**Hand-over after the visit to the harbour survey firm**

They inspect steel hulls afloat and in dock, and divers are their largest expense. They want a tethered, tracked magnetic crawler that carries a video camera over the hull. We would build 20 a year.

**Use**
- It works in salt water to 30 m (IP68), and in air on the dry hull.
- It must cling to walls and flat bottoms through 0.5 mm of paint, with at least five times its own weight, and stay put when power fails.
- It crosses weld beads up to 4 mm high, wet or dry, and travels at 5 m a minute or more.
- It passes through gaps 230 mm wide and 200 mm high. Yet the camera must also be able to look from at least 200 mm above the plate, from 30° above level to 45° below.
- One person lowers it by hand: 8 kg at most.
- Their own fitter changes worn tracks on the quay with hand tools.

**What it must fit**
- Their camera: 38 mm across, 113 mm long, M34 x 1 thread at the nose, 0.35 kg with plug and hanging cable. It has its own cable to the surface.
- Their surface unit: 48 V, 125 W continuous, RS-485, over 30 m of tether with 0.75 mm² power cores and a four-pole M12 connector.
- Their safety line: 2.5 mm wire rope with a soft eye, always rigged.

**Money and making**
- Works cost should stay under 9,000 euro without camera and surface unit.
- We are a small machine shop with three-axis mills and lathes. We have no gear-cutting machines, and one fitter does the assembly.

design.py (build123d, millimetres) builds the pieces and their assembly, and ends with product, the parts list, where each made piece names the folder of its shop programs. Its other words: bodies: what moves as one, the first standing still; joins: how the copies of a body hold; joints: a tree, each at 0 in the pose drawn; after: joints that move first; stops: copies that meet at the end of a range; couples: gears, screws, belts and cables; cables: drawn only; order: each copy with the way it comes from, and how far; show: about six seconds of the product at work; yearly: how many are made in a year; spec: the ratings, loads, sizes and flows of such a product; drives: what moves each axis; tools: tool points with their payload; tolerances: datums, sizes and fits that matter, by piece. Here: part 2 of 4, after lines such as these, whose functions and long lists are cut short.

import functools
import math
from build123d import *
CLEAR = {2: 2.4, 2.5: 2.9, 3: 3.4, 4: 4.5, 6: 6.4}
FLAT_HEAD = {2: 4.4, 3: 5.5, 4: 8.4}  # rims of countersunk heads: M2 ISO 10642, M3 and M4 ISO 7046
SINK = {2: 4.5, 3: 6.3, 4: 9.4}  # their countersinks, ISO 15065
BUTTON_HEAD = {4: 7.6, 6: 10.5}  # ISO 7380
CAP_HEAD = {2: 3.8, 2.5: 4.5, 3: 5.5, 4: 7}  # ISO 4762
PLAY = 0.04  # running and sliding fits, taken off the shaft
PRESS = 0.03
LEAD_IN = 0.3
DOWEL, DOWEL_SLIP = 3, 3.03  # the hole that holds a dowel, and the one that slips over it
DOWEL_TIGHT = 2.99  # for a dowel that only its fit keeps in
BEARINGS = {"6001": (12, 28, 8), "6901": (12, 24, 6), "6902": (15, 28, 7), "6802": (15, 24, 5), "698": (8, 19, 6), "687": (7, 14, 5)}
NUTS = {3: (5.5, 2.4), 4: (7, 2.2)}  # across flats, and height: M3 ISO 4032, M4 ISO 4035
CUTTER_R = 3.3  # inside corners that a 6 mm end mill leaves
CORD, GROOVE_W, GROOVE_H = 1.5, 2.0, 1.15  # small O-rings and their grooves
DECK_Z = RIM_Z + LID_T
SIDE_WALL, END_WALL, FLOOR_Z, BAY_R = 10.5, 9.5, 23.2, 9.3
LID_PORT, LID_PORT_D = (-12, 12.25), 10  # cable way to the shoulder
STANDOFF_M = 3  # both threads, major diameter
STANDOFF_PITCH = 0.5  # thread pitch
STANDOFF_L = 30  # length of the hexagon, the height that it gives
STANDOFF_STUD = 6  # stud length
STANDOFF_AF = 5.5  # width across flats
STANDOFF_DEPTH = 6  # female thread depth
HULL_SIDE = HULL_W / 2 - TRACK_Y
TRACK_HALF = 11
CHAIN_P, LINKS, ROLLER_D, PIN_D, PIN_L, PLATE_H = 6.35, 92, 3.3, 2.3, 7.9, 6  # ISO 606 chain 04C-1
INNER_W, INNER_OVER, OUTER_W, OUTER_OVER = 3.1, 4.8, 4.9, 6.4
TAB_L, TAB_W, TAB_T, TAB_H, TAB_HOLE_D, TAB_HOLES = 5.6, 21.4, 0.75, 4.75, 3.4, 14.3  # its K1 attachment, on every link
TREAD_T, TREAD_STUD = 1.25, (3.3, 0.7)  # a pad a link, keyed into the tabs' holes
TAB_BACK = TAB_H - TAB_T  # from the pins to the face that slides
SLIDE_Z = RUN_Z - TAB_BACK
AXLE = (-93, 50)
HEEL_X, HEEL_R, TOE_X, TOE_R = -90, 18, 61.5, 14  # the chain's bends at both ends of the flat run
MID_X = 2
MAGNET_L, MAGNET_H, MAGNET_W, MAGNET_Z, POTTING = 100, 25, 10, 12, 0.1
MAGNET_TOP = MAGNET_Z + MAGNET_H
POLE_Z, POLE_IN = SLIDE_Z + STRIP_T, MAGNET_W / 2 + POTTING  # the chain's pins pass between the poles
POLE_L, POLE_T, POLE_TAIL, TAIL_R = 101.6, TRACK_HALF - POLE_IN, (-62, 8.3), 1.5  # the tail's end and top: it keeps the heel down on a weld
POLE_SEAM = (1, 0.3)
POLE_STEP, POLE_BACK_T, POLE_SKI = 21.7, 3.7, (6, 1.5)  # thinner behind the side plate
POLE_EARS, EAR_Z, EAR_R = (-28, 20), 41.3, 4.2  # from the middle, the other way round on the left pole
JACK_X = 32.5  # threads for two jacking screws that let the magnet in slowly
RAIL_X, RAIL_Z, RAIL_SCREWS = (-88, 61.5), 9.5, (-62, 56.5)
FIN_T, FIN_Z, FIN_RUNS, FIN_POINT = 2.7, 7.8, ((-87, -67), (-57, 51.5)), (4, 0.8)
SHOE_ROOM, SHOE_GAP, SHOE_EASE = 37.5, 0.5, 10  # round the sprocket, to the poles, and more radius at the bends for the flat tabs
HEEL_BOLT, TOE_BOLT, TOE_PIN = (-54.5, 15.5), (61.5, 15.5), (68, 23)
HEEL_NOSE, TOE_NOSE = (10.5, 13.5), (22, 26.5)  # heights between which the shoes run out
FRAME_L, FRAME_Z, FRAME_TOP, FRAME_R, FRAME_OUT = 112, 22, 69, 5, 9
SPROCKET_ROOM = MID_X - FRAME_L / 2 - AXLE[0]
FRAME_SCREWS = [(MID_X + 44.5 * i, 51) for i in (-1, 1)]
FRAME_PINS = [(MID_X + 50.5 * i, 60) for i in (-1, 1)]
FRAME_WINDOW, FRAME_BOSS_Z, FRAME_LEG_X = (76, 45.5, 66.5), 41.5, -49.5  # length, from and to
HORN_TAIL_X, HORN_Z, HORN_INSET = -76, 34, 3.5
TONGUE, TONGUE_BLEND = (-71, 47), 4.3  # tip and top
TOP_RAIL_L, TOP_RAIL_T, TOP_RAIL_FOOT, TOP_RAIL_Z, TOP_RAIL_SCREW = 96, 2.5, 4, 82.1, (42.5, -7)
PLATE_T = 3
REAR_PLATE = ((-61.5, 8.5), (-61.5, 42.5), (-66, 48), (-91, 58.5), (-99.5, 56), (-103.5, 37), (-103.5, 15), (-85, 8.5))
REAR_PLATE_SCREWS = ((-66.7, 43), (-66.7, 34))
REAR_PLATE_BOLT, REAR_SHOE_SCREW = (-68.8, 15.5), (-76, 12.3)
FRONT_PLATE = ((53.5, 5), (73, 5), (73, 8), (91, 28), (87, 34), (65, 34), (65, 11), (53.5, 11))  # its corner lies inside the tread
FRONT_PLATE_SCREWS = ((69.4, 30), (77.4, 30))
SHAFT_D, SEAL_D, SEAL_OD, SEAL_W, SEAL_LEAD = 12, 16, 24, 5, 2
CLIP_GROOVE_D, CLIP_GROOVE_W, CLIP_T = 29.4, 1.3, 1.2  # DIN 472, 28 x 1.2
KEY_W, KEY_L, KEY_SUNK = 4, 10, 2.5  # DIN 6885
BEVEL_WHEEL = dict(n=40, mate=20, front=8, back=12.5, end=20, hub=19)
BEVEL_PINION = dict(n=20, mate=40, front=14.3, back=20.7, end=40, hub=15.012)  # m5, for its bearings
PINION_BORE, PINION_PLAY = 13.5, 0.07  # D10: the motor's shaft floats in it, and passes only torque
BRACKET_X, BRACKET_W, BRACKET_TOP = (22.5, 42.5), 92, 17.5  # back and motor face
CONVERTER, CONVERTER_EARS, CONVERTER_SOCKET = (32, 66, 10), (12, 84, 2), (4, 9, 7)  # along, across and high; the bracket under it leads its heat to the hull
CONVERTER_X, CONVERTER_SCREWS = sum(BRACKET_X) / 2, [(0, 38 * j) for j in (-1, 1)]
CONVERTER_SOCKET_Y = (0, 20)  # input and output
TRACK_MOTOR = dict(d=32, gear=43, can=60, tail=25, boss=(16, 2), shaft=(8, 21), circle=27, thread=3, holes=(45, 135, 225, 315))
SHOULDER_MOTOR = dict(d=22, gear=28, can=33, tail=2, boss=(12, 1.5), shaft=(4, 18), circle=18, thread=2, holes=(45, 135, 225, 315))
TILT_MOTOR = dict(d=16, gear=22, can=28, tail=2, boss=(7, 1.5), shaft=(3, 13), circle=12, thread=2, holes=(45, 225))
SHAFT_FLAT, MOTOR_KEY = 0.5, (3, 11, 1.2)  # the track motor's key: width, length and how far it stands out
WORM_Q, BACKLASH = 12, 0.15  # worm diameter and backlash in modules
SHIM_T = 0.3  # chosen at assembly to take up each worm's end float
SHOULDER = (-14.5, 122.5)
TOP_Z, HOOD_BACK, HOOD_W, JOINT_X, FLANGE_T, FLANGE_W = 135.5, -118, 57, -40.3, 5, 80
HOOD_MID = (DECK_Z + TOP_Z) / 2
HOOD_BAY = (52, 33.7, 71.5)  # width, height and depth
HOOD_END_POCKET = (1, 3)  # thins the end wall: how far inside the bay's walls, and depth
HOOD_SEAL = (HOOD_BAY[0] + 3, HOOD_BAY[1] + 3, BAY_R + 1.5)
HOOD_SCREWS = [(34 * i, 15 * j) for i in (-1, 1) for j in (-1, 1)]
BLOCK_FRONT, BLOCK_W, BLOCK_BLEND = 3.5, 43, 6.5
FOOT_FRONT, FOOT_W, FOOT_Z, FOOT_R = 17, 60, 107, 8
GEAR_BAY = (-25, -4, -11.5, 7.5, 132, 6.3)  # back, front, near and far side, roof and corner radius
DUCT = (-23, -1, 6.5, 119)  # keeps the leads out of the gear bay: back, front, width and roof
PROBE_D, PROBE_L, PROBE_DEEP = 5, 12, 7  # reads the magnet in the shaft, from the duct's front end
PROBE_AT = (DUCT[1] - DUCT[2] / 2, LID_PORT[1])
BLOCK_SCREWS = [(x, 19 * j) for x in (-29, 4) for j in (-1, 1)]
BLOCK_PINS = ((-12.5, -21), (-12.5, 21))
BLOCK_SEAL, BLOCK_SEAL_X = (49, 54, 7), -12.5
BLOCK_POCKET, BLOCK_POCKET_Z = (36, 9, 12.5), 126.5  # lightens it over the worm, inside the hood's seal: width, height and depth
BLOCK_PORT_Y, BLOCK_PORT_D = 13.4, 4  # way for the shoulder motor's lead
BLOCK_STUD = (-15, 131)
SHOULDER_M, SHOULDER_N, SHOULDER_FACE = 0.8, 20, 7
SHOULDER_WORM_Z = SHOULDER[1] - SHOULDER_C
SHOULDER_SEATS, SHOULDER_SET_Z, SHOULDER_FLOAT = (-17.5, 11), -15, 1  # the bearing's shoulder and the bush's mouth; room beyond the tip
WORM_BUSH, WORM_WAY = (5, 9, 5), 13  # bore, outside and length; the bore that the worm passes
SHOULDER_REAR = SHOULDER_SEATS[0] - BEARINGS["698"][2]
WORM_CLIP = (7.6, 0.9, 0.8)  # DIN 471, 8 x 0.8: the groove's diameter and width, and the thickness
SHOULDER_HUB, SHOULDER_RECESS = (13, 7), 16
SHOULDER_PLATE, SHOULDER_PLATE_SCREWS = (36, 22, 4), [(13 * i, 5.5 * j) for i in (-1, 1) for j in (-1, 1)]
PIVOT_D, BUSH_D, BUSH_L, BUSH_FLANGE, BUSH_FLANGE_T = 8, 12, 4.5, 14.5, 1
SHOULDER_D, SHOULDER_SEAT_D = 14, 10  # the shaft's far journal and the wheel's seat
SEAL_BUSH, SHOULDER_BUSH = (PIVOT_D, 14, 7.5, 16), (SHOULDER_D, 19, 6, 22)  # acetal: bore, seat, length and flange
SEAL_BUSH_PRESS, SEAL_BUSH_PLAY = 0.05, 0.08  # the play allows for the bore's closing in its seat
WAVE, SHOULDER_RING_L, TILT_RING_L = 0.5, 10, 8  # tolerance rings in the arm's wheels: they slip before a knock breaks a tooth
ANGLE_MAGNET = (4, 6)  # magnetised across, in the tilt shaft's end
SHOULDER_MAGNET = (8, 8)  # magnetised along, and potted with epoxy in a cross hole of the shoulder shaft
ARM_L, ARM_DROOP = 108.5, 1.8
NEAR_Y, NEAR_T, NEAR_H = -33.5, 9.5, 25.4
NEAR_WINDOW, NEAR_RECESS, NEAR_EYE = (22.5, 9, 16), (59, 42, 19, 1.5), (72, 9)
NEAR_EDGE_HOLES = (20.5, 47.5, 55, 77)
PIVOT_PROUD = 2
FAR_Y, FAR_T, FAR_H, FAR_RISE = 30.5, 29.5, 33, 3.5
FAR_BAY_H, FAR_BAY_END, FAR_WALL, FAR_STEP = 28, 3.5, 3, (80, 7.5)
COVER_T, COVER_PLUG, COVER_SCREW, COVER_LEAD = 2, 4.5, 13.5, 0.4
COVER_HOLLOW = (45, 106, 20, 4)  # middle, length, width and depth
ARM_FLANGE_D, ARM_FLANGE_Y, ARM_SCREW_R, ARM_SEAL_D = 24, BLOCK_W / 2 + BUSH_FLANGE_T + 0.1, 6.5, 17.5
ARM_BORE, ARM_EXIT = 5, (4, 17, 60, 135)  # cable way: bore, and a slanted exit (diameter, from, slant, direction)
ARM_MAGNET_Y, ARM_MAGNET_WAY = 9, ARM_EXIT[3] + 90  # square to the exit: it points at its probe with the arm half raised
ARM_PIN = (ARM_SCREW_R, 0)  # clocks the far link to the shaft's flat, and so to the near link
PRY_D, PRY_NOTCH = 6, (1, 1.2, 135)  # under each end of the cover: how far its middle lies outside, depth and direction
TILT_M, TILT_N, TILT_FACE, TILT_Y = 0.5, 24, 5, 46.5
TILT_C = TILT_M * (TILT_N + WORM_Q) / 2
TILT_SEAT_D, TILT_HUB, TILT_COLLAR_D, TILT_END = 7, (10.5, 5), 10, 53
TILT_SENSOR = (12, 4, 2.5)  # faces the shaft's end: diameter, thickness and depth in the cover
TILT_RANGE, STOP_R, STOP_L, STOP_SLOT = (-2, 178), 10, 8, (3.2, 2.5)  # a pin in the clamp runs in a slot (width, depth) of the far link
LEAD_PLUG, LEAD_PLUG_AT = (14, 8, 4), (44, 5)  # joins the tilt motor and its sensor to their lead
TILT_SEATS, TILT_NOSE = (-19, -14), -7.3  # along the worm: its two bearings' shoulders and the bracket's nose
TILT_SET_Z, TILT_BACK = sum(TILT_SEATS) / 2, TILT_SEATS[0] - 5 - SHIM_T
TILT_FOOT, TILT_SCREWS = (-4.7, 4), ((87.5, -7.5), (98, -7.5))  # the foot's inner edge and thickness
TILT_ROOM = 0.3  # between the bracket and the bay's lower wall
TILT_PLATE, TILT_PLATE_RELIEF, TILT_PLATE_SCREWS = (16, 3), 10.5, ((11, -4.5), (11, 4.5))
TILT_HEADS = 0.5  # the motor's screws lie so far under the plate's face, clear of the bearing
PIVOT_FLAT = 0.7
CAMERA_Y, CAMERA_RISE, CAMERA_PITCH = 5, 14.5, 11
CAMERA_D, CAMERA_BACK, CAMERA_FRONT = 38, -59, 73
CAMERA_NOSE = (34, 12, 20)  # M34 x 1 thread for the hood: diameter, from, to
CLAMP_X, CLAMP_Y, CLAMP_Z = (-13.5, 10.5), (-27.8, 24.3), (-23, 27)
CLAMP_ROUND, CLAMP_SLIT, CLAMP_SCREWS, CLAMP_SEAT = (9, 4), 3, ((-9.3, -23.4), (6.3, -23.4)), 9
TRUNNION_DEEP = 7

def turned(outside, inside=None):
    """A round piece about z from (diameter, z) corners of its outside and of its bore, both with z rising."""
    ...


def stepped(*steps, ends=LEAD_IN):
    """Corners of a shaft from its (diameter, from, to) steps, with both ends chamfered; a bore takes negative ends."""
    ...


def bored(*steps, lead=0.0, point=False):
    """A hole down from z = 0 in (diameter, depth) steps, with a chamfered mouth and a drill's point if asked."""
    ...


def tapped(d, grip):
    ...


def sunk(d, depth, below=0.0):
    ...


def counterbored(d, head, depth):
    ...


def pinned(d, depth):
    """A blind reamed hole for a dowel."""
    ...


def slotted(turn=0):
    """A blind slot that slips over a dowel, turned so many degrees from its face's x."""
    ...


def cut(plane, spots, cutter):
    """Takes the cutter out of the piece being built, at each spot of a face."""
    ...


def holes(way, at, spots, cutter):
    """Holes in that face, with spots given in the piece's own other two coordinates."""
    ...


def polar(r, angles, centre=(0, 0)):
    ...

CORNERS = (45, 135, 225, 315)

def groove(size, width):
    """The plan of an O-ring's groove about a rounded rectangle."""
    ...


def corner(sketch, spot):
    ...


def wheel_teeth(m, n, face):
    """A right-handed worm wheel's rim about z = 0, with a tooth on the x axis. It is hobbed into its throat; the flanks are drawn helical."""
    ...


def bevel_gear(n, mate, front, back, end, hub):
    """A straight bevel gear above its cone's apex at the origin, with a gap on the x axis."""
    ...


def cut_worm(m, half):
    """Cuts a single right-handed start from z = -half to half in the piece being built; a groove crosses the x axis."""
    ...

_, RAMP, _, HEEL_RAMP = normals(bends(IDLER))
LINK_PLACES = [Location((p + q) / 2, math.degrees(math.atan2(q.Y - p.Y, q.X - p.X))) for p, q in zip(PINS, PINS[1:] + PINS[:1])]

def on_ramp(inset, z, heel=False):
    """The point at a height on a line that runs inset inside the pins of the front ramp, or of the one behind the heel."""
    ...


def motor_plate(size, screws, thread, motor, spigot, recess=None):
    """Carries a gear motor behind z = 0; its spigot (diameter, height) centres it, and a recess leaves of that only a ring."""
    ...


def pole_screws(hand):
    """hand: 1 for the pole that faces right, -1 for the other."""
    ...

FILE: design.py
def make_right_track_frame():
    """A body against the hull, and a blade between the poles and the shoes, with a notch for the magnet."""
    back, front, notch = MID_X - FRAME_L / 2, MID_X + FRAME_L / 2, MAGNET_L / 2 + POTTING
    (window, sill, lintel), (tip, top) = FRAME_WINDOW, TONGUE
    chin, nose = on_ramp(HORN_INSET, MAGNET_Z), on_ramp(HORN_INSET, HORN_Z)
    with BuildPart() as frame:
        with BuildSketch(Plane.XY.offset(-POLE_IN)) as blade:
            Polygon((HORN_TAIL_X, MAGNET_Z), chin, nose, (front, HORN_Z), (front, FRAME_BOSS_Z + 1), (HORN_TAIL_X, FRAME_BOSS_Z + 1), align=None)
            fillet(corner(blade, (front, HORN_Z)), FRAME_BOSS_Z - HORN_Z)
            fillet([corner(blade, chin), corner(blade, nose)], 2)
            with Locations((MID_X, FRAME_BOSS_Z)):
                Rectangle(FRAME_L - 2 * FRAME_R, lintel - FRAME_BOSS_Z, align=(Align.CENTER, Align.MIN))
            with Locations(AXLE):
                Circle(SPROCKET_ROOM, mode=Mode.SUBTRACT)
            with Locations((MID_X, MAGNET_TOP + POTTING)):
                Rectangle(2 * notch, 2 * MAGNET_H, align=(Align.CENTER, Align.MAX), mode=Mode.SUBTRACT)
                with GridLocations(2 * (notch - CUTTER_R), 0, 2, 1):
                    Circle(CUTTER_R, mode=Mode.SUBTRACT)
            chamfer([corner(blade, (MID_X + notch * i, MAGNET_Z)) for i in (-1, 1)], 1)
            with Locations((MID_X, (sill + lintel) / 2)):
                RectangleRounded(window, lintel - sill, CUTTER_R, mode=Mode.SUBTRACT)
        extrude(amount=2 * POLE_IN)
        with BuildSketch(Plane.XY.offset(HULL_SIDE)) as body:
            Polygon((tip, FRAME_Z), (FRAME_LEG_X, FRAME_Z), (FRAME_LEG_X, FRAME_BOSS_Z), (front, FRAME_BOSS_Z), (front, FRAME_TOP), (back, FRAME_TOP), (back, AXLE[1]), (tip, AXLE[1]), align=None)
            fillet(body.vertices().group_by(Axis.Y)[-1], FRAME_R)
            fillet(corner(body, (FRAME_LEG_X, FRAME_BOSS_Z)), CUTTER_R)
            with Locations(AXLE):
                Circle(SPROCKET_ROOM, mode=Mode.SUBTRACT)
            with Locations((MID_X, (FRAME_Z + lintel) / 2)):
                RectangleRounded(window, lintel - FRAME_Z, CUTTER_R, mode=Mode.SUBTRACT)
        extrude(amount=FRAME_OUT - HULL_SIDE)
        with BuildSketch(Plane.XY.offset(POLE_IN)) as tongue:
            blend = (back - TONGUE_BLEND, top + TONGUE_BLEND)
            Polygon((tip, FRAME_Z), (back, FRAME_Z), (back, blend[1]), blend, (blend[0], top), (tip, top), align=None)
            with Locations(blend):
                Circle(TONGUE_BLEND, mode=Mode.SUBTRACT)
            fillet(tongue.vertices().group_by(Axis.X)[0], 3)
        extrude(amount=FRAME_OUT - POLE_IN)
        with BuildSketch(Plane.XY.offset(FRAME_OUT)):
            with Locations((tip, FRAME_Z)):
                RectangleRounded(back - 1 - tip, top - FRAME_Z, 3, align=Align.MIN)
        extrude(amount=TRACK_HALF - FRAME_OUT)
        holes("+z", FRAME_OUT, FRAME_SCREWS, bored((CLEAR[4], FRAME_OUT - HULL_SIDE)))
        holes("+z", TRACK_HALF, REAR_PLATE_SCREWS, bored((3, TRACK_HALF - POLE_IN)))
        holes("+z", POLE_IN, [*FRONT_PLATE_SCREWS, *pole_screws(1), *pole_screws(-1)], bored((3, 2 * POLE_IN)))
        holes("+z", POLE_IN, [HEEL_BOLT, REAR_PLATE_BOLT, TOE_BOLT], bored((CLEAR[3], 2 * POLE_IN)))
        holes("+z", POLE_IN, [TOE_PIN], bored((DOWEL, 2 * POLE_IN), lead=LEAD_IN))
        holes("-z", HULL_SIDE, FRAME_PINS[:1], pinned(DOWEL_SLIP, 5.2))
        holes("-z", HULL_SIDE, FRAME_PINS[1:], slotted())
        holes("+y", FRAME_TOP, [(MID_X + JACK_X * i, 0) for i in (-1, 1)], bored((CLEAR[4], FRAME_TOP - sill), (4, FRAME_TOP - MAGNET_TOP)))
        holes("+y", FRAME_TOP, [(MID_X + TOP_RAIL_SCREW[0] * i, TOP_RAIL_SCREW[1]) for i in (-1, 1)], tapped(3, 6))
        holes("-y", MAGNET_Z, [(x, 0) for x in RAIL_SCREWS], tapped(3, 5.5))
    return frame.part


def other_hand(shape):
    with BuildPart() as piece:
        add(shape)
        mirror(about=Plane.XY, mode=Mode.REPLACE)
    return piece.part


def make_left_track_frame():
    return other_hand(make_right_track_frame())


def make_top_rail():
    """Carries the chain's upper run. It stands on z = 0, with y toward the hull."""
    with BuildPart() as rail:
        with BuildSketch(Plane.XZ) as fin:
            Rectangle(TOP_RAIL_L, TOP_RAIL_Z - FRAME_TOP, align=(Align.CENTER, Align.MIN))
            fillet(fin.vertices().group_by(Axis.Y)[-1], 6)
        extrude(amount=TOP_RAIL_T / 2, both=True)
        with Locations((0, -TOP_RAIL_T / 2, 0)):
            Box(TOP_RAIL_L, TRACK_HALF + TOP_RAIL_T / 2, TOP_RAIL_FOOT, align=(Align.CENTER, Align.MIN, Align.MIN))
        holes("+z", TOP_RAIL_FOOT, [(TOP_RAIL_SCREW[0] * i, -TOP_RAIL_SCREW[1]) for i in (-1, 1)], bored((CLEAR[3], TOP_RAIL_FOOT)))
    return rail.part


def make_side_plate():
    """Covers the frame and the outer pole's upper half. It lies about x = 0."""
    with BuildPart() as plate:
        with BuildSketch():
            with Locations((0, FRAME_Z)):
                RectangleRounded(FRAME_L, FRAME_TOP - FRAME_Z, FRAME_R, align=(Align.CENTER, Align.MIN))
        extrude(amount=PLATE_T)
        holes("+z", PLATE_T, [(x - MID_X, y) for x, y in FRAME_SCREWS], sunk(4, PLATE_T))
    return plate.part


POLE_X = (MID_X - POLE_L / 2, MID_X + POLE_L / 2)
POLE_SOLE = ((POLE_TAIL[0], POLE_Z + POLE_SKI[1]), (POLE_TAIL[0] + POLE_SKI[0], POLE_Z), (POLE_X[1] - POLE_SKI[0], POLE_Z), (POLE_X[1], POLE_Z + POLE_SKI[1]))


def pole(hand):
    """Stands on its face for the magnet, and leads the flux down past the chain."""
    (back, front), tail_top, (seam, deep) = POLE_X, POLE_TAIL[1], POLE_SEAM
    with BuildPart() as piece:
        with BuildSketch() as side:
            Polygon(*POLE_SOLE, (front, MAGNET_TOP), (back, MAGNET_TOP), (back, tail_top), POLE_TAIL, align=None)
            with Locations(*pole_screws(hand)):
                Circle(EAR_R)
                Rectangle(2 * EAR_R, EAR_Z - MAGNET_TOP, align=(Align.CENTER, Align.MAX))
            roots = [(x + EAR_R * i, MAGNET_TOP) for x, _ in pole_screws(hand) for i in (-1, 1)]
            fillet([corner(side, spot) for spot in (*roots, (back, tail_top))], CUTTER_R)
            fillet(corner(side, POLE_TAIL), TAIL_R)
        extrude(amount=POLE_T)
        with BuildSketch(Plane.XY.offset(POLE_BACK_T)):
            with Locations((MID_X, POLE_STEP)):
                Rectangle(POLE_L, POLE_L, align=(Align.CENTER, Align.MIN))
        with BuildSketch(Plane.XY.offset(POLE_T - deep)):
            with Locations((MID_X, tail_top)):
                Rectangle(2 * POLE_L, seam, align=(Align.CENTER, Align.MIN))
        extrude(amount=POLE_T, mode=Mode.SUBTRACT)
        holes("+z", POLE_BACK_T, pole_screws(hand), sunk(3, POLE_BACK_T))
    return piece.part


def make_right_pole():
    return pole(1)


def make_left_pole():
    return other_hand(pole(-1))


def make_chain_rail():
    """Closes the magnet's notch from below. Its fin steers the chain by the inner plates, and carries no pull. It lies with z up."""
    (back, front), (point, tip) = RAIL_X, FIN_POINT
    with BuildPart() as rail:
        with BuildSketch(Plane.XY.offset(RAIL_Z)):
            with Locations(((back + front) / 2, 0)):
                Rectangle(front - back, MAGNET_W + POTTING)
        extrude(amount=MAGNET_Z - RAIL_Z)
        with BuildSketch(Plane.XY.offset(FIN_Z)):
            for start, end in FIN_RUNS:
                flank = [(start, tip / 2), (start + point, FIN_T / 2), (end - point, FIN_T / 2), (end, tip / 2)]
                Polygon(*[(x, -y) for x, y in flank], *flank[::-1], align=None)
        extrude(amount=RAIL_Z - FIN_Z)
        holes("-z", RAIL_Z, [(x, 0) for x in RAIL_SCREWS], sunk(3, MAGNET_Z - RAIL_Z))
    return rail.part


def make_heel_shoe():
    """The tabs slide round it, one on each side of the chain; it bears up against the frame's leg."""
    front, tail, ledge = POLE_X[0] - SHOE_GAP, POLE_TAIL[0] - POTTING, POLE_TAIL[1] + POTTING
    bend, nose = on_ramp(-TAB_BACK, SLIDE_Z, True), on_ramp(1 - TAB_BACK, HEEL_NOSE[1], True)
    with BuildPart() as shoe:
        with BuildSketch() as side:
            Polygon(nose, on_ramp(-TAB_BACK, HEEL_NOSE[0], True), bend, (tail - POLE_SKI[0], SLIDE_Z), (tail, SLIDE_Z + POLE_SKI[1]), (tail, ledge), (front, ledge),
                    (front, FRAME_Z), (nose[0] + (FRAME_Z - nose[1]) * math.tan(math.radians(270 - HEEL_RAMP)), FRAME_Z), align=None)
            fillet(corner(side, bend), HEEL_R + SHOE_EASE)
            fillet(corner(side, (front, ledge)), CUTTER_R)
            fillet(corner(side, (tail, ledge)), TAIL_R + POTTING)
            with Locations(AXLE):
                Circle(SHOE_ROOM, mode=Mode.SUBTRACT)
            fillet(corner(side, nose), 1)
        extrude(amount=POLE_T)
        holes("+z", POLE_T, [HEEL_BOLT, REAR_PLATE_BOLT], bored((CLEAR[3], POLE_T)))
        holes("+z", POLE_T, [REAR_SHOE_SCREW], bored((3, POLE_T)))
    return shoe.part


def make_toe_shoe():
    back, bend, nose = POLE_X[1] + SHOE_GAP, on_ramp(-TAB_BACK, SLIDE_Z), on_ramp(1 - TAB_BACK, TOE_NOSE[1])
    with BuildPart() as shoe:
        with BuildSketch() as side:
            Polygon((back, SLIDE_Z + POLE_SKI[1]), (back + 4.5, SLIDE_Z), bend, on_ramp(-TAB_BACK, TOE_NOSE[0]), nose, (FRONT_PLATE[4][0] - 2, HORN_Z),
                    (FRONT_PLATE[5][0] + 1, HORN_Z), (back, FRAME_Z - 3.5), align=None)
            fillet(corner(side, bend), TOE_R + SHOE_EASE)
            fillet(corner(side, nose), 2)
        extrude(amount=POLE_T)
        holes("+z", POLE_T, [TOE_BOLT, *FRONT_PLATE_SCREWS], bored((CLEAR[3], POLE_T)))
        holes("+z", POLE_T, [TOE_PIN], bored((DOWEL_SLIP, POLE_T), lead=LEAD_IN))
    return shoe.part


def make_right_rear_plate():
    with BuildPart() as plate:
        with BuildSketch() as side:
            Polygon(*REAR_PLATE, align=None)
            fillet(side.vertices(), 4)
        extrude(amount=PLATE_T)
        holes("+z", PLATE_T, [AXLE], sunk(4, PLATE_T))
        holes("+z", PLATE_T, [*REAR_PLATE_SCREWS, REAR_PLATE_BOLT, REAR_SHOE_SCREW], sunk(3, PLATE_T))
    return plate.part


def make_left_rear_plate():
    return other_hand(make_right_rear_plate())


def make_right_front_plate():
    with BuildPart() as plate:
        with BuildSketch() as side:
            Polygon(*FRONT_PLATE, align=None)
            fillet([corner(side, FRONT_PLATE[k]) for k in (2, 6)], CUTTER_R)
            fillet([corner(side, spot) for spot in FRONT_PLATE[3:6]], 2)
        extrude(amount=PLATE_T)
        holes("+z", PLATE_T, FRONT_PLATE_SCREWS, sunk(3, PLATE_T))
    return plate.part


def make_left_front_plate():
    return other_hand(make_right_front_plate())


def make_tread_pad():
    """Bonded on the two tabs of one link, so that no rubber spans a joint. It lies on z = 0."""
    with BuildPart() as pad:
        Box(TAB_L, TAB_W, TREAD_T, align=(Align.CENTER, Align.CENTER, Align.MIN))
        with GridLocations(0, TAB_HOLES, 1, 2):
            Cylinder(TREAD_STUD[0] / 2, TREAD_STUD[1], align=(Align.CENTER, Align.CENTER, Align.MAX))
    return pad.part


# ======== Shoulder
def make_motor_hood():
    across, high, deep = HOOD_BAY
    with BuildPart() as hood:
        with BuildSketch(Plane.XY.offset(DECK_Z)):
            with Locations((JOINT_X, 0)):
                Rectangle(JOINT_X - HOOD_BACK, HOOD_W, align=(Align.MAX, Align.CENTER))
                Rectangle(FLANGE_T, FLANGE_W, align=(Align.MAX, Align.CENTER))
        extrude(amount=TOP_Z - DECK_Z)
        for inside, further in ((0, 0), HOOD_END_POCKET):
            with BuildSketch(Plane.YZ.offset(JOINT_X)):
                with Locations((0, HOOD_MID)):
                    RectangleRounded(across - 2 * inside, high - 2 * inside, BAY_R)
            extrude(amount=-deep - further, mode=Mode.SUBTRACT)
        holes("+x", JOINT_X, [(y, HOOD_MID + z) for y, z in HOOD_SCREWS], bored((CLEAR[3], FLANGE_T)))
    return hood.part


def make_shoulder_block():
    back, front, near, far, roof, rounding = GEAR_BAY
    cheek = JOINT_X + FLANGE_T
    with BuildPart() as block:
        for top, nose, width, r in ((TOP_Z, BLOCK_FRONT, BLOCK_W, 2), (FOOT_Z, FOOT_FRONT, FOOT_W, FOOT_R)):
            with BuildSketch(Plane.XY.offset(DECK_Z)) as plan:
                with Locations((JOINT_X, 0)):
                    Rectangle(FLANGE_T, FLANGE_W, align=(Align.MIN, Align.CENTER))
                    Rectangle(nose - JOINT_X, width, align=(Align.MIN, Align.CENTER))
                fillet(plan.vertices().filter_by(lambda v: abs(v.X - cheek) < 0.01 and abs(abs(v.Y) - width / 2) < 0.01), BLOCK_BLEND)
                fillet(plan.vertices().group_by(Axis.X)[-1], r)
            extrude(amount=top - DECK_Z)
        with BuildSketch(Plane.XY.offset(DECK_Z)):
            with Locations(((back + front) / 2, (near + far) / 2)):
                RectangleRounded(front - back, far - near, rounding)
        extrude(amount=roof - DECK_Z, mode=Mode.SUBTRACT)
        with BuildSketch(Plane.XY.offset(DECK_Z)):
            with Locations((sum(DUCT[:2]) / 2, LID_PORT[1])):
                SlotOverall(DUCT[1] - DUCT[0], DUCT[2])
        extrude(amount=DUCT[3] - DECK_Z, mode=Mode.SUBTRACT)
        holes("-z", DUCT[3], [PROBE_AT], bored((PROBE_D, PROBE_DEEP)))
        extrude(groove(BLOCK_SEAL, GROOVE_W).moved(Pos(BLOCK_SEAL_X, 0, DECK_Z)), GROOVE_H, mode=Mode.SUBTRACT)
        extrude(Plane.YZ.offset(JOINT_X) * Pos(0, HOOD_MID) * groove(HOOD_SEAL, GROOVE_W), GROOVE_H, mode=Mode.SUBTRACT)
        with BuildSketch(Plane.YZ.offset(JOINT_X)):
            with Locations((0, BLOCK_POCKET_Z)):
                RectangleRounded(*BLOCK_POCKET[:2], CUTTER_R)
        extrude(amount=BLOCK_POCKET[2], mode=Mode.SUBTRACT)
        rear, ahead = (SHOULDER[0] + z - JOINT_X for z in SHOULDER_SEATS)
        holes("-x", JOINT_X, [(0, SHOULDER_WORM_Z)], bored((BEARINGS["698"][1], rear), (WORM_WAY, ahead), lead=LEAD_IN))
        holes("-x", JOINT_X + rear, [(0, SHOULDER_WORM_Z)], bored((WORM_WAY, 1), lead=LEAD_IN))
        holes("-x", JOINT_X + ahead, [(0, SHOULDER_WORM_Z)], bored(WORM_BUSH[1:], lead=LEAD_IN))
        holes("-x", JOINT_X, [(y, SHOULDER_WORM_Z + z) for y, z in SHOULDER_PLATE_SCREWS], tapped(2.5, 6))
        holes("-x", JOINT_X, [(y, HOOD_MID + z) for y, z in HOOD_SCREWS], bored((3, FLANGE_T + 5)))
        holes("-x", JOINT_X, [(BLOCK_PORT_Y, SHOULDER_WORM_Z)], bored((BLOCK_PORT_D, DUCT[0] + DUCT[2] - JOINT_X)))
        holes("-y", -BLOCK_W / 2, [SHOULDER], bored((SEAL_BUSH[1], BLOCK_W / 2), lead=0.5))
        holes("+y", BLOCK_W / 2, [SHOULDER], bored((SHOULDER_BUSH[1], SHOULDER_BUSH[2] + 0.3), (SHOULDER_D + 0.5, BLOCK_W / 2), lead=0.5))
        holes("-z", DECK_Z, BLOCK_SCREWS, tapped(4, 6))
        holes("-z", DECK_Z, BLOCK_PINS, pinned(DOWEL_SLIP, 5.2))
        holes("+z", TOP_Z, [(SHOULDER[0], 0)], bored((5, TOP_Z - roof)))  # grease plug
        holes("+x", BLOCK_FRONT, [BLOCK_STUD], tapped(3, 4))
    return block.part


BUSH_SECTIONS = stepped((BUSH_D + PRESS, -BUSH_L, 0), (BUSH_FLANGE, 0, BUSH_FLANGE_T)), stepped((PIVOT_D, -BUSH_L, BUSH_FLANGE_T), ends=-LEAD_IN)


def make_bush():
    """For the near link, which has no seal."""
    return turned(*BUSH_SECTIONS)


def grooved(d, start, end, at, bottom, width=GROOVE_W):
    """Steps of a length of shaft with a groove whose middle lies at z = at."""
    return (d, start, at - width / 2), (bottom, at - width / 2, at + width / 2), (d, at + width / 2, end)


def seal_bush_sections(bore, seat, length, flange):
    """The shaft's O-ring runs in it, and its own seals it in its seat; it keeps shaft and seat from touching."""
    return (stepped(*grooved(seat + SEAL_BUSH_PRESS, -length, 0, -length / 2, seat - 2 * GROOVE_H), (flange, 0, BUSH_FLANGE_T)),
            stepped((bore, -length, BUSH_FLANGE_T), ends=-0.5))


def make_seal_bush():
    return turned(*seal_bush_sections(*SEAL_BUSH))


def make_shoulder_bush():
    return turned(*seal_bush_sections(*SHOULDER_BUSH))


# Worms, with the thread's ends chamfered: module, half the threaded length, outside, bore for the motor's shaft (diameter, depth), set screw (thread, z)
SHOULDER_TIP_D, CLIP_AT_Z = SHOULDER_M * (WORM_Q + 2), SHOULDER_REAR - WORM_CLIP[1] / 2
WORM_TIP = (WORM_BUSH[0] - PLAY, SHOULDER_SEATS[1] - 0.5, SHOULDER_SEATS[1] + WORM_BUSH[2] - SHOULDER_FLOAT)  # hardened and ground
SHOULDER_WORM = (SHOULDER_M, 7, stepped(*grooved(8, SHOULDER_REAR - 2 * WORM_CLIP[1], SHOULDER_SEATS[0], CLIP_AT_Z, *WORM_CLIP[:2]), (SHOULDER_TIP_D, SHOULDER_SEATS[0], -12), (7.3, -12, -7),
                                        (SHOULDER_TIP_D, -5, 5), (7.3, 7, WORM_TIP[1] - 1.2), WORM_TIP), (4, 14), (3, SHOULDER_SET_Z))

TILT_WORM = (TILT_M, 4, stepped((7, TILT_SEATS[0] - 5, TILT_SEATS[0]), (9, *TILT_SEATS), (7, TILT_SEATS[1], -8), (6.9, -7, -7), (4.6, -7, -4),
                                (TILT_M * (WORM_Q + 2) - 0.1, -2.8, 2.8), (4.4, 4, 5)), (3, 10.2), (2.5, TILT_SET_Z))  # topped, to pass its bearing


def worm(m, half, outside, bore, screw):
    with BuildPart() as piece:
        add(turned(outside))
        cut_worm(m, half)
        holes("-z", outside[0][1], [(0, 0)], bored(bore, (bore[0] - 0.2, bore[1] + 0.6), point=True))
        holes("+x", m * WORM_Q, [(0, screw[1])], bored((screw[0], m * WORM_Q)))
    return piece.part


def make_shoulder_worm():
    return worm(*SHOULDER_WORM)


def make_shoulder_motor_plate():
    """Its ring holds the rear bearing in, through the shim. x points at the wheel."""
    with BuildPart() as plate:
        add(motor_plate(SHOULDER_PLATE, SHOULDER_PLATE_SCREWS, 2.5, SHOULDER_MOTOR, (BEARINGS["698"][1], SHOULDER[0] + SHOULDER_REAR - SHIM_T - JOINT_X), SHOULDER_RECESS))
        holes("+z", SHOULDER_PLATE[2], [(0, -BLOCK_PORT_Y)], bored((BLOCK_PORT_D, SHOULDER_PLATE[2])))
    return plate.part


# ======== Arm. With z to the left, its y points down.
SEAT_Y = -SHOULDER_FACE / 2 - SHOULDER_HUB[1]
SHOULDER_RING_Y = -SHOULDER_HUB[1] / 2
NEAR_SEAL_Y, FAR_SEAL_Y = (SEAL_BUSH[2] - BLOCK_W) / 2, BLOCK_W / 2 - SHOULDER_BUSH[2] / 2
SHOULDER_SHAFT = stepped(*grooved(PIVOT_D - SEAL_BUSH_PLAY, NEAR_Y - PIVOT_PROUD, SEAT_Y - 2, NEAR_SEAL_Y, PIVOT_D - 2 * GROOVE_H),
                         *grooved(SHOULDER_SEAT_D - PLAY, SEAT_Y, SHOULDER_FACE / 2, SHOULDER_RING_Y, SHOULDER_SEAT_D - 2 * WAVE - PLAY, SHOULDER_RING_L + 0.2),
                         (SHOULDER_D - 1, SHOULDER_FACE / 2, SHOULDER_FACE / 2), *grooved(SHOULDER_D - SEAL_BUSH_PLAY, SHOULDER_FACE / 2 + 1, ARM_FLANGE_Y, FAR_SEAL_Y, SHOULDER_D - 2 * GROOVE_H),
                         (ARM_FLANGE_D, ARM_FLANGE_Y, FAR_Y), (PIVOT_D - PLAY, FAR_Y, FAR_Y + FAR_WALL - 0.3), ends=0.5)
ARM_END = SHOULDER_SHAFT[-1][1]
EXIT_FROM = Location((0, 0, ARM_EXIT[1]), (0, 0, ARM_EXIT[3])) * Rot(0, 180 - ARM_EXIT[2], 0)  # z runs out along the exit
CROSS_HOLE_D, CROSS_HOLE_DEEP, CROSS_HOLE_LEAD = SHOULDER_MAGNET[0] + 2 * POTTING, (SHOULDER_D + SHOULDER_MAGNET[1]) / 2, 0.5
CROSS_HOLE = Location((0, 0, ARM_MAGNET_Y), (0, 0, ARM_MAGNET_WAY)) * Rot(0, 90, 0) * Pos(0, 0, -SHOULDER_MAGNET[1] / 2)  # its floor centres the magnet
NEAR_MID = NEAR_Y + NEAR_T / 2
SHOULDER_FLAT = (PIVOT_D, NEAR_MID, 6, -90)


def flat(d, z, length, way):
    """Mills a flat for a set screw on the shaft being built, facing that many degrees from x."""
    with Locations(Rot(0, 0, way) * Pos(d / 2 - PIVOT_FLAT, 0, z)):
        Box(d, d, length, align=(Align.MIN, Align.CENTER, Align.CENTER), mode=Mode.SUBTRACT)


def make_shoulder_shaft():
    """The wheel is pressed up to its shoulder, and its O-rings lie in grooves, so that they pass no edge on the way in."""
    with BuildPart() as shaft:
        add(turned(SHOULDER_SHAFT))
        holes("+z", ARM_END, [(0, 0)], bored((ARM_BORE, ARM_END - ARM_EXIT[1] + 2), lead=0.5))
        holes("+z", FAR_Y, polar(ARM_SCREW_R, CORNERS), tapped(2.5, 5))
        holes("+z", FAR_Y, [ARM_PIN], pinned(DOWEL_TIGHT, 5))
        with Locations(EXIT_FROM):
            Cylinder(ARM_EXIT[0] / 2, SHOULDER_D, align=(Align.CENTER, Align.CENTER, Align.MIN), mode=Mode.SUBTRACT)
        with Locations(CROSS_HOLE * Pos(0, 0, CROSS_HOLE_DEEP)):
            add(bored((CROSS_HOLE_D, CROSS_HOLE_DEEP), lead=CROSS_HOLE_LEAD), mode=Mode.SUBTRACT)
        flat(*SHOULDER_FLAT)
    return shaft.part


def make_near_link():
    outer, inner = NEAR_Y, NEAR_Y + NEAR_T
    with BuildPart() as link:
        with BuildSketch(Plane.XY.offset(outer)):
            with Locations((ARM_L / 2, 0)):
                SlotCenterToCenter(ARM_L, NEAR_H)
            with Locations((NEAR_WINDOW[0], 0)):
                RectangleRounded(*NEAR_WINDOW[1:], 1.7, mode=Mode.SUBTRACT)
        extrude(amount=NEAR_T)
        with BuildSketch(Plane.XY.offset(outer)):
            with Locations((NEAR_RECESS[0], 0)):
                RectangleRounded(*NEAR_RECESS[1:3], 3.3)
        extrude(amount=NEAR_RECESS[3], mode=Mode.SUBTRACT)
        holes("-z", outer, [(NEAR_EYE[0], -1.5)], bored((NEAR_EYE[1], NEAR_T)))
        holes("+z", inner, [(0, 0)], bored((PIVOT_D, NEAR_T), lead=LEAD_IN))
        holes("+z", inner, [(ARM_L, 0)], bored((BUSH_D, NEAR_T), lead=LEAD_IN))
        holes("-y", -NEAR_H / 2, [(0, NEAR_MID)], bored((4, NEAR_H / 2)))
        holes("-y", -NEAR_H / 2, [(x, NEAR_MID) for x in NEAR_EDGE_HOLES], bored((2.6, 5), point=True))
    return link.part


FAR_MID = (ARM_L / 2, -FAR_RISE)
FAR_BAY_L = ARM_L - 2 * FAR_BAY_END
COVER_SCREWS = [(ARM_L / 2 + (ARM_L / 2 + COVER_SCREW) * i, -FAR_RISE) for i in (-1, 1)]
COVER_Y = FAR_Y + FAR_T
TILT_FLOOR = FAR_Y + FAR_STEP[1]
CAMERA_TILT = CAMERA_PITCH - ARM_DROOP
PRY_NOTCHES = [polar(FAR_H / 2 + PRY_NOTCH[0], [way], (x, -FAR_RISE))[0] for x, way in ((0, PRY_NOTCH[2]), (ARM_L, 180 - PRY_NOTCH[2]))]
STOP_PLAY = math.degrees((STOP_SLOT[0] - DOWEL) / 2 / STOP_R)
STOP_ARC = (180 + CAMERA_TILT + TILT_RANGE[0] + STOP_PLAY, TILT_RANGE[1] - TILT_RANGE[0] - 2 * STOP_PLAY)  # from, and how far


def make_far_link():
    with BuildPart() as link:
        with BuildSketch(Plane.XY.offset(FAR_Y)):
            with Locations(FAR_MID):
                SlotCenterToCenter(ARM_L, FAR_H)
        extrude(amount=FAR_T)
        deep_l = FAR_STEP[0] - FAR_BAY_END - FAR_BAY_H / 2
        for floor, middle, length in ((TILT_FLOOR, ARM_L / 2, FAR_BAY_L), (FAR_Y + FAR_WALL, FAR_BAY_END + deep_l / 2, deep_l)):
            with BuildSketch(Plane.XY.offset(floor)):
                with Locations((middle, -FAR_RISE)):
                    SlotCenterToCenter(length, FAR_BAY_H)
            extrude(amount=COVER_Y - floor, mode=Mode.SUBTRACT)
        chamfer(link.faces().sort_by(Axis.Z)[-1].inner_wires()[0].edges(), COVER_LEAD)  # lead-in for the cover's O-ring
        with BuildSketch(Plane.XY.offset(FAR_Y)):
            Circle(ARM_SEAL_D / 2 + GROOVE_W)
            Circle(ARM_SEAL_D / 2, mode=Mode.SUBTRACT)
        extrude(amount=GROOVE_H, mode=Mode.SUBTRACT)
        holes("-z", FAR_Y, [(0, 0)], bored((PIVOT_D, FAR_WALL), lead=LEAD_IN))
        holes("-z", FAR_Y, polar(ARM_SCREW_R, CORNERS), bored((CLEAR[2.5], FAR_WALL)))
        holes("-z", FAR_Y, [ARM_PIN], bored((DOWEL_SLIP, FAR_WALL), lead=LEAD_IN))
        holes("-z", FAR_Y, [(ARM_L, 0)], bored((SEAL_BUSH[1], FAR_STEP[1]), lead=0.5))
        with BuildSketch(Plane.XY.offset(FAR_Y)):
            SlotArc(Edge.make_circle(STOP_R, Plane((ARM_L, 0, 0)), STOP_ARC[0], sum(STOP_ARC)), STOP_SLOT[0])
        extrude(amount=STOP_SLOT[1], mode=Mode.SUBTRACT)
        holes("+z", COVER_Y, PRY_NOTCHES, bored((PRY_D, PRY_NOTCH[1])))
        holes("+z", TILT_FLOOR, [(x, -w) for x, w in TILT_SCREWS], tapped(2.5, 4))
        holes("+z", COVER_Y, COVER_SCREWS, tapped(2.5, 6))
    return link.part


COVER_GROOVE = COVER_Y - COVER_PLUG + 1


def make_far_link_cover():
    with BuildPart() as cover:
        with BuildSketch(Plane.XY.offset(COVER_Y)):
            with Locations(FAR_MID):
                SlotCenterToCenter(ARM_L, FAR_H)
        extrude(amount=COVER_T)
        for z, high, across in ((COVER_Y - COVER_PLUG, 1, FAR_BAY_H - 0.1), (COVER_GROOVE, GROOVE_W, FAR_BAY_H - 2 * GROOVE_H), (COVER_GROOVE + GROOVE_W, COVER_PLUG - 1 - GROOVE_W, FAR_BAY_H - 0.1)):
            with BuildSketch(Plane.XY.offset(z)):
                with Locations(FAR_MID):
                    SlotCenterToCenter(FAR_BAY_L, across)
            extrude(amount=high)
        with BuildSketch(Plane.XY.offset(COVER_Y - COVER_PLUG)):
            with Locations((COVER_HOLLOW[0], -FAR_RISE)):
                SlotOverall(*COVER_HOLLOW[1:3])
        extrude(amount=COVER_HOLLOW[3], mode=Mode.SUBTRACT)
        holes("-z", COVER_Y, COVER_SCREWS, bored((CLEAR[2.5], COVER_T)))
        holes("-z", COVER_Y - COVER_PLUG, [(ARM_L, 0)], bored((TILT_SENSOR[0], TILT_SENSOR[2])))
    return cover.part


def make_tilt_bracket():
    """Holds the worm's two bearings. It lies against the bay's upper wall, where the mesh pushes it, and that sets the centre distance."""
    (edge, thick), back = TILT_FOOT, ARM_L + TILT_BACK
    low, high = FAR_RISE - FAR_BAY_H / 2 + TILT_ROOM, FAR_RISE + FAR_BAY_H / 2
    top = 2 * TILT_Y - TILT_FLOOR
    with BuildPart() as bracket:
        with BuildSketch(Plane.YZ.offset(back)) as end:
            Polygon((-high, TILT_FLOOR), (-low, TILT_FLOOR), (-low, TILT_FLOOR + thick), (-edge, TILT_FLOOR + thick), (-edge, top), (-high, top), align=None)
            chamfer(end.vertices().group_by(Axis.Y)[0], 0.5)
        extrude(amount=TILT_NOSE - TILT_BACK)
        holes("-x", back, [(-TILT_C, TILT_Y)], bored((14, TILT_SEATS[1] + 5 - TILT_BACK), (11, TILT_NOSE - TILT_BACK), lead=LEAD_IN))
        holes("-x", back, [(y - TILT_C, TILT_Y + z) for y, z in TILT_PLATE_SCREWS], tapped(2.5, 5))
        holes("+z", TILT_FLOOR + thick, [(x, -w) for x, w in TILT_SCREWS], bored((CLEAR[2.5], thick)))
    return bracket.part


def make_tilt_motor_plate():
    """Carries the gear motor behind z = 0, and holds the worm's bearings in by their outer rings. x points at the wheel."""
    across, thick = TILT_PLATE
    with BuildPart() as plate:
        with BuildSketch():
            with Locations((-across / 2, 0)):
                RectangleRounded(across / 2 + TILT_C - TILT_FOOT[0], across, 2, align=(Align.MIN, Align.CENTER))
        extrude(amount=thick)
        boss = TILT_MOTOR["boss"][0] + 0.2
        holes("+z", thick, [(0, 0)], bored((boss, thick), lead=(TILT_PLATE_RELIEF - boss) / 2))
        holes("+z", thick, polar(TILT_MOTOR["circle"] / 2, TILT_MOTOR["holes"]), sunk(2, thick, TILT_HEADS))
        holes("+z", thick, TILT_PLATE_SCREWS, bored((CLEAR[2.5], thick)))
    return plate.part


def make_tilt_worm():
    return worm(*TILT_WORM)


CLAMP_FAR, CLAMP_NEAR = CAMERA_Y + CLAMP_Y[1], CAMERA_Y + CLAMP_Y[0]
TILT_SHOULDER = TILT_Y - TILT_FACE / 2 - TILT_HUB[1]
TILT_RING_Y, TILT_SEAL_Y = TILT_Y - TILT_HUB[1] / 2, FAR_Y + SEAL_BUSH[2] / 2
TILT_SHAFT = stepped(*grooved(PIVOT_D - SEAL_BUSH_PLAY, CLAMP_FAR - TRUNNION_DEEP, TILT_FLOOR + 0.1, TILT_SEAL_Y, PIVOT_D - 2 * GROOVE_H), (TILT_COLLAR_D, TILT_FLOOR + 0.1, TILT_SHOULDER),
                     *grooved(TILT_SEAT_D - PLAY, TILT_SHOULDER, TILT_END, TILT_RING_Y, TILT_SEAT_D - 2 * WAVE - PLAY, TILT_RING_L + 0.2), ends=0.5)
TRUNNION_SET = TRUNNION_DEEP / 2 - 0.3
STOP_DEEP = STOP_L - (FAR_Y - CLAMP_FAR) - STOP_SLOT[1] + 0.3
TILT_FLAT = (PIVOT_D, CLAMP_FAR - TRUNNION_SET, 4, 90)


def make_tilt_shaft():
    with BuildPart() as shaft:
        add(turned(TILT_SHAFT))
        holes("+z", TILT_END, [(0, 0)], bored(ANGLE_MAGNET))
        flat(*TILT_FLAT)
    return shaft.part


PIVOT_PIN = stepped((PIVOT_D - 0.1, NEAR_Y - BUSH_FLANGE_T - PIVOT_PROUD, CLAMP_NEAR), (PIVOT_D + PRESS, CLAMP_NEAR + 0.5, CLAMP_NEAR + TRUNNION_DEEP), ends=0.5)


def make_pivot_pin():
    return turned(PIVOT_PIN)


# ======== Camera mount
def make_camera_clamp():
    (back, front), (near, far), (low, high) = CLAMP_X, CLAMP_Y, CLAMP_Z
    with BuildPart() as clamp:
        with BuildSketch(Plane.YZ.offset(back)) as end:
            Polygon((near, low), (far, low), (far, high), (near, high), align=None)
            fillet(end.vertices().sort_by_distance((near, high))[0], CLAMP_ROUND[0])
            fillet(end.vertices().sort_by_distance((far, high))[0], CLAMP_ROUND[1])
            fillet(end.vertices().group_by(Axis.Y)[0], 2)
        extrude(amount=front - back)
        holes("-x", back, [(0, 0)], bored((CAMERA_D + 0.05, front - back), lead=0.5))
        with Locations((0, near, 0)):
            Box(40, 2 * -near - CAMERA_D + 4, CLAMP_SLIT, mode=Mode.SUBTRACT)
        holes("+z", high, CLAMP_SCREWS, counterbored(3, high - CLAMP_SEAT, high))
        holes("+z", -CLAMP_SLIT / 2, CLAMP_SCREWS, tapped(3, 6.4))
        for way, at in (("-y", near), ("+y", far)):
            holes(way, at, [(0, -CAMERA_RISE)], bored((PIVOT_D, TRUNNION_DEEP), lead=LEAD_IN))
        holes("+y", far, [(-STOP_R, -CAMERA_RISE)], pinned(DOWEL, STOP_DEEP))
        holes("-z", low, [(0, far - TRUNNION_SET)], bored((3, -low - CAMERA_RISE)))
    return clamp.part


HOOD_THREAD = CAMERA_NOSE[2] + 0.5
LENS_HOOD = (stepped((CAMERA_D, CAMERA_NOSE[1], CAMERA_FRONT), ends=0.4),
             [(CAMERA_NOSE[0], CAMERA_NOSE[1]), (CAMERA_NOSE[0], HOOD_THREAD), (CAMERA_NOSE[0] + 0.4, HOOD_THREAD), (CAMERA_NOSE[0] + 0.4, CAMERA_FRONT)])


def make_lens_hood():
    return turned(*LENS_HOOD)


# ======== Bought parts
def socket(af, top, depth):
    with BuildPart() as key:
        with BuildSketch(Plane.XY.offset(top)):
            RegularPolygon(af / 2, 6, major_radius=False)
        extrude(amount=-depth)
    return key.part


KEY_AF = {2: 1.5, 2.5: 2, 3: 2.5, 4: 3}


@functools.cache
def screw(kind, d, length):
    """ISO4762 cap, ISO7046 cross-recessed or ISO10642 socket countersunk, ISO7045 pan head, ISO7380 button head, ISO4026 set screw or ROD."""
    shank = [(0.77 * d, -length), (d, 0.12 * d - length)]
    with BuildPart() as piece:
        if kind == "ISO4762":
            add(turned([*shank, (d, 0), (CAP_HEAD[d], 0), (CAP_HEAD[d], 0.9 * d), (0.9 * CAP_HEAD[d], d)]))
            add(socket(KEY_AF[d], d, 0.55 * d), mode=Mode.SUBTRACT)
        elif kind in ("ISO7046", "ISO10642"):
            add(turned([*shank, (d, (d - SINK[d]) / 2), (FLAT_HEAD[d], (FLAT_HEAD[d] - SINK[d]) / 2), (FLAT_HEAD[d], 0)]))
        elif kind == "ISO7380":
            add(turned([*shank, (d, 0), (BUTTON_HEAD[d], 0), (BUTTON_HEAD[d], 0.1 * d), (0.8 * BUTTON_HEAD[d], 0.4 * d), (d, 0.55 * d)]))
            add(socket({4: 2.5, 6: 4}[d], 0.55 * d, 0.33 * d), mode=Mode.SUBTRACT)
        elif kind == "ISO7045":
            add(turned([*shank, (d, 0), (5.6, 0), (5.6, 1.1), (4.8, 1.9), (3.2, 2.4)]))
        else:
            add(turned([*shank, (d, 0)]))
        if kind in ("ISO7046", "ISO7045"):
            with BuildSketch(Plane.XZ.offset(0), Plane.YZ):
                top = 2.4 * (kind == "ISO7045")
                Polygon((-0.48 * d, top), (-0.12 * d, top - 0.5 * d), (0.12 * d, top - 0.5 * d), (0.48 * d, top), align=None)
            extrude(amount=0.13 * d, both=True, mode=Mode.SUBTRACT)
        elif kind in ("ISO4026", "ISO10642"):
            add(socket(d / 2, 0, 0.39 * d), mode=Mode.SUBTRACT)
    return piece.part


@functools.cache
def dowel(d, length):
    return turned(stepped((d, 0, length), ends=0.1 * d))


def ring(bore, outside, length):
    return turned(stepped((outside, 0, length), ends=0), stepped((bore, 0, length), ends=0))


@functools.cache
def bearing(number, outer):
    bore, outside, width = BEARINGS[number]
    race = bore + 0.32 * (outside - bore)
    inner = turned(stepped((race, 0, width), ends=0), stepped((bore, 0, width), ends=-0.2))
    return turned(stepped((outside, 0, width)), stepped((race + 0.05 * (outside - bore), 0, width), ends=0)) if outer else inner


@functools.cache
def o_ring(bore):
    with BuildPart() as seal:
        Torus((bore + CORD) / 2, CORD / 2)
    return seal.part


def tolerance_ring(shaft, length):
    """A split, corrugated spring band about z = 0, drawn as the room that its waves fill."""
    with BuildPart() as band:
        add(turned(stepped((shaft + 2 * WAVE + PRESS, -length / 2, length / 2), ends=0.1), stepped((shaft - PLAY - PRESS, -length / 2, length / 2), ends=-0.1)))
        Box(shaft, WAVE, length, align=(Align.MIN, Align.CENTER, Align.CENTER), mode=Mode.SUBTRACT)
    return band.part


def wire_ring(way, d):
    with BuildPart() as piece:
        with BuildSketch(Plane(way @ 0, z_dir=way % 0)):
            Circle(d / 2)
        sweep(path=way)
    return piece.part


def cord_ring(size, cord):
    """An O-ring as it lies in a groove round a rectangle, or round a slot if its radius is half its width or more."""
    length, across, r = size
    with BuildSketch() as plan:
        RectangleRounded(length, across, r) if 2 * r < across else SlotOverall(length, across)
    return wire_ring(plan.sketch.wire(), cord)


def make_shaft_seal():
    d, od, w = SEAL_D, SEAL_OD, SEAL_W
    return turned([(od - 0.5, 0), (od, 0.5), (od, w - 0.5), (od - 0.5, w)],
                  [(d + 1.6, 0), (d + 1.5, 1.3), (d, 3.6), (d + 1.6, 4.7), (d + 3.2, 4.4), (d + 3.2, 1.4), (od - 2, 1.4), (od - 2, w)])


def make_circlip():
    with BuildPart() as clip:
        with BuildSketch():
            Circle(CLIP_GROOVE_D / 2)
            with Locations((0.7, 0)):
                Circle(CLIP_GROOVE_D / 2 - 2.2, mode=Mode.SUBTRACT)
            with Locations(*polar(12.2, (-21, 21))):
                Circle(2.3)
                Circle(1, mode=Mode.SUBTRACT)
            with Locations((13, 0)):
                Rectangle(8, 5, mode=Mode.SUBTRACT)
        extrude(amount=CLIP_T)
    return clip.part


def make_worm_circlip():
    d, _, thick = WORM_CLIP
    with BuildPart() as clip:
        with BuildSketch():
            with Locations((-0.35, 0)):
                Circle(d / 2 + 1.15)
            with Locations(*polar(5.4, (-20, 20))):
                Circle(1.5)
                Circle(0.6, mode=Mode.SUBTRACT)
            Circle(d / 2, mode=Mode.SUBTRACT)
            with Locations((5, 0)):
                Rectangle(5, 1, mode=Mode.SUBTRACT)
        extrude(amount=thick)
    return clip.part


def make_key():
    with BuildPart() as key:
        Box(KEY_W, KEY_W, KEY_L, align=(Align.MIN, Align.CENTER, Align.CENTER))
    return key.part


def make_bevel_wheel():
    front, end = BEVEL_WHEEL["front"], BEVEL_WHEEL["end"]
    with BuildPart() as wheel:
        add(bevel_gear(**BEVEL_WHEEL))
        add(turned(stepped((SHAFT_D, front, end), ends=-LEAD_IN)), mode=Mode.SUBTRACT)
        Box(SHAFT_D / 2 + KEY_W - KEY_SUNK + 0.3, KEY_W, end, align=(Align.MIN, Align.CENTER, Align.MIN), mode=Mode.SUBTRACT)
    return wheel.part


def make_bevel_pinion():
    """A tooth lies on the x axis. Its shoulder passes the thrust to the first of the two bearings on its hub, and its bore takes the motor's keyed shaft."""
    back, end, bore = BEVEL_PINION["back"], BEVEL_PINION["end"], TRACK_MOTOR["shaft"][0]
    with BuildPart() as pinion:
        add(bevel_gear(**BEVEL_PINION), rotation=(0, 0, 180 / BEVEL_PINION["n"]))
        with BuildSketch(Plane.XY.offset(back)):
            Circle(BEVEL_PINION["hub"] / 2 + 1)
        extrude(amount=BRACKET_X[0] - back)
        holes("+z", end, [(0, 0)], bored((bore + PINION_PLAY, PINION_BORE), lead=LEAD_IN))
        with Locations((0, 0, end)):
            Box(bore / 2 + MOTOR_KEY[2] + 0.2, MOTOR_KEY[0], PINION_BORE, align=(Align.MIN, Align.CENTER, Align.MAX), mode=Mode.SUBTRACT)
    return pinion.part


def worm_wheel(m, n, face, bore, hub):
    with BuildPart() as wheel:
        add(wheel_teeth(m, n, face))
        with BuildSketch(Plane.XY.offset(face / 2)):
            Circle(hub[0] / 2)
        extrude(amount=hub[1])
        add(turned(stepped((bore, -face / 2, face / 2 + hub[1]), ends=-LEAD_IN)), mode=Mode.SUBTRACT)
    return wheel.part


def make_shoulder_wheel():
    return worm_wheel(SHOULDER_M, SHOULDER_N, SHOULDER_FACE, SHOULDER_SEAT_D, SHOULDER_HUB)


def make_tilt_wheel():
    return worm_wheel(TILT_M, TILT_N, TILT_FACE, TILT_SEAT_D, TILT_HUB)


def slug(d, length):
    return turned(stepped((d, 0, length), ends=0.2))


def make_lead_plug():
    with BuildPart() as plug:
        Box(*LEAD_PLUG, align=(Align.CENTER, Align.CENTER, Align.MIN))
    return plug.part


def make_standoff_standoff():
    up, down = (Align.CENTER, Align.CENTER, Align.MIN), (Align.CENTER, Align.CENTER, Align.MAX)
    with BuildPart() as standoff:
        Cylinder(0.59 * STANDOFF_AF, STANDOFF_L, align=up)
        chamfer(standoff.edges().filter_by(GeomType.CIRCLE), 0.08 * STANDOFF_AF)  # turned ends, which cut the hexagon's corners
        with BuildSketch():
            RegularPolygon(STANDOFF_AF / 2, 6, major_radius=False, rotation=30)
        extrude(amount=STANDOFF_L, mode=Mode.INTERSECT)
        with Locations((0, 0, STANDOFF_L)):
            Cylinder(STANDOFF_M / 2, STANDOFF_DEPTH, align=down, mode=Mode.SUBTRACT)  # female thread, at its major diameter
        Cylinder(STANDOFF_M / 2 - 0.65 * STANDOFF_PITCH, 1.5 * STANDOFF_PITCH, align=down)  # undercut
        with Locations((0, 0, -1.5 * STANDOFF_PITCH)):
            Cylinder(STANDOFF_M / 2, STANDOFF_STUD - 1.5 * STANDOFF_PITCH, align=down)  # stud
        chamfer(standoff.edges().group_by(Axis.Z)[0], 0.6 * STANDOFF_PITCH)
    return standoff.part


def make_lock_nut():
    """ISO 10511 M3."""
    with BuildPart() as nut:
        add(socket(5.5, 2.4, 2.4))
        add(turned([(5.2, 2.4), (5.2, 3.6), (4.4, 4)]))
        Cylinder(1.5, 9, mode=Mode.SUBTRACT)
    return nut.part


def make_nut(d):
    af, high = NUTS[d]
    with BuildPart() as nut:
        add(socket(af, high, high))
        Cylinder(d / 2, 3 * high, mode=Mode.SUBTRACT)
    return nut.part


def make_worm_bush():
    bore, outside, length = WORM_BUSH
    return turned(stepped((outside, 0, length)), stepped((bore, 0, length), ends=-LEAD_IN))


def make_converter():
    """Potted on a base plate with two ears; both sockets look aft, where their plugs have room."""
    (along, _, high), (out, wide, tall), foot = CONVERTER, CONVERTER_SOCKET, (Align.CENTER, Align.CENTER, Align.MIN)
    with BuildPart() as converter:
        Box(*CONVERTER, align=foot)
        Box(*CONVERTER_EARS, align=foot)
        fillet(converter.edges().filter_by(Axis.Z), 2)
        with Locations(*[(-(along + out) / 2, y, high / 2) for y in CONVERTER_SOCKET_Y]):
            Box(out, wide, tall)
        holes("+z", CONVERTER_EARS[2], CONVERTER_SCREWS, bored((CLEAR[3], CONVERTER_EARS[2])))
    return converter.part


def gear_motor(d, gear, can, tail, boss, shaft, circle, thread, holes):
    """Gearbox, motor and tail behind z = 0; the track motor's tail holds its brake and encoder."""
    end = -gear - can
    with BuildPart() as motor:
        add(turned(stepped((0.9 * d, end - tail, end), (d, end, -gear - 0.5), (d - 0.8, -gear - 0.5, -gear), (d, -gear, 0), (boss[0], 0, boss[1]))))
        cut(Plane.XY, polar(circle / 2, holes), bored((thread, 2.5 * thread)))
        cut(Plane.XY.offset(boss[1]), [(0, 0)], bored((shaft[0] + 0.1, boss[1] + 7)))
    return motor.part


def gear_motor_shaft(shaft, key=None, **_):
    """With its key, or else with a flat."""
    d, length = shaft
    with BuildPart() as piece:
        add(turned(stepped((d - 0.02, -7, length))))
        if key:
            with Locations((0, 0, length - 0.5)):
                Box(d / 2 + key[2], key[0], key[1], align=(Align.MIN, Align.CENTER, Align.MAX))
        else:
            with Locations((d / 2 - SHAFT_FLAT, 0, length)):
                Box(d, d, 0.7 * length, align=(Align.MIN, Align.CENTER, Align.MAX), mode=Mode.SUBTRACT)
    return piece.part


def motor_length(motor):
    return motor["gear"] + motor["can"] + motor["tail"]


def chain_link(inside, over):
    """Two plates, each bent out into a tab."""
    with BuildSketch() as plate:
        SlotCenterToCenter(CHAIN_P, PLATE_H)
        with Locations((0, 0.9 - PLATE_H / 2 - 3.2)):
            Circle(3.2 - 0.45, mode=Mode.SUBTRACT)
        Rectangle(TAB_L, TAB_H, align=(Align.CENTER, Align.MIN))
    with BuildPart() as link:
        for side in (-1, 1):
            extrude(plate.sketch.moved(Pos(0, 0, side * inside / 2)), side * (over - inside) / 2)
            with Locations((0, TAB_H - TAB_T / 2, side * (TAB_W + inside) / 4)):
                Box(TAB_L, TAB_T, (TAB_W - inside) / 2)
        holes("+y", TAB_H, [(0, side * TAB_HOLES / 2) for side in (-1, 1)], bored((TAB_HOLE_D, TAB_T)))
    return link.part


def make_chain():
    """Stainless 04C-1 chain, which has bushes for rollers, riveted endless."""
    with BuildPart() as inner:
        add(chain_link(INNER_W, INNER_OVER))
        with GridLocations(CHAIN_P, 0, 2, 1):
            Cylinder(ROLLER_D / 2, INNER_W)
            Cylinder(PIN_D / 2, PIN_L, mode=Mode.SUBTRACT)
    with BuildPart() as outer:
        add(chain_link(OUTER_W, OUTER_OVER))
        with GridLocations(CHAIN_P, 0, 2, 1):
            Cylinder(PIN_D / 2, PIN_L)
    with BuildPart() as chain:
        add([(inner, outer)[k % 2].part.moved(place) for k, place in enumerate(LINK_PLACES)], clean=False)
    return chain.part


def make_magnet():
    with BuildPart() as magnet:
        Box(MAGNET_L, MAGNET_W, MAGNET_H, align=(Align.CENTER, Align.CENTER, Align.MIN))
        chamfer(magnet.edges(), 0.3)
    return magnet.part
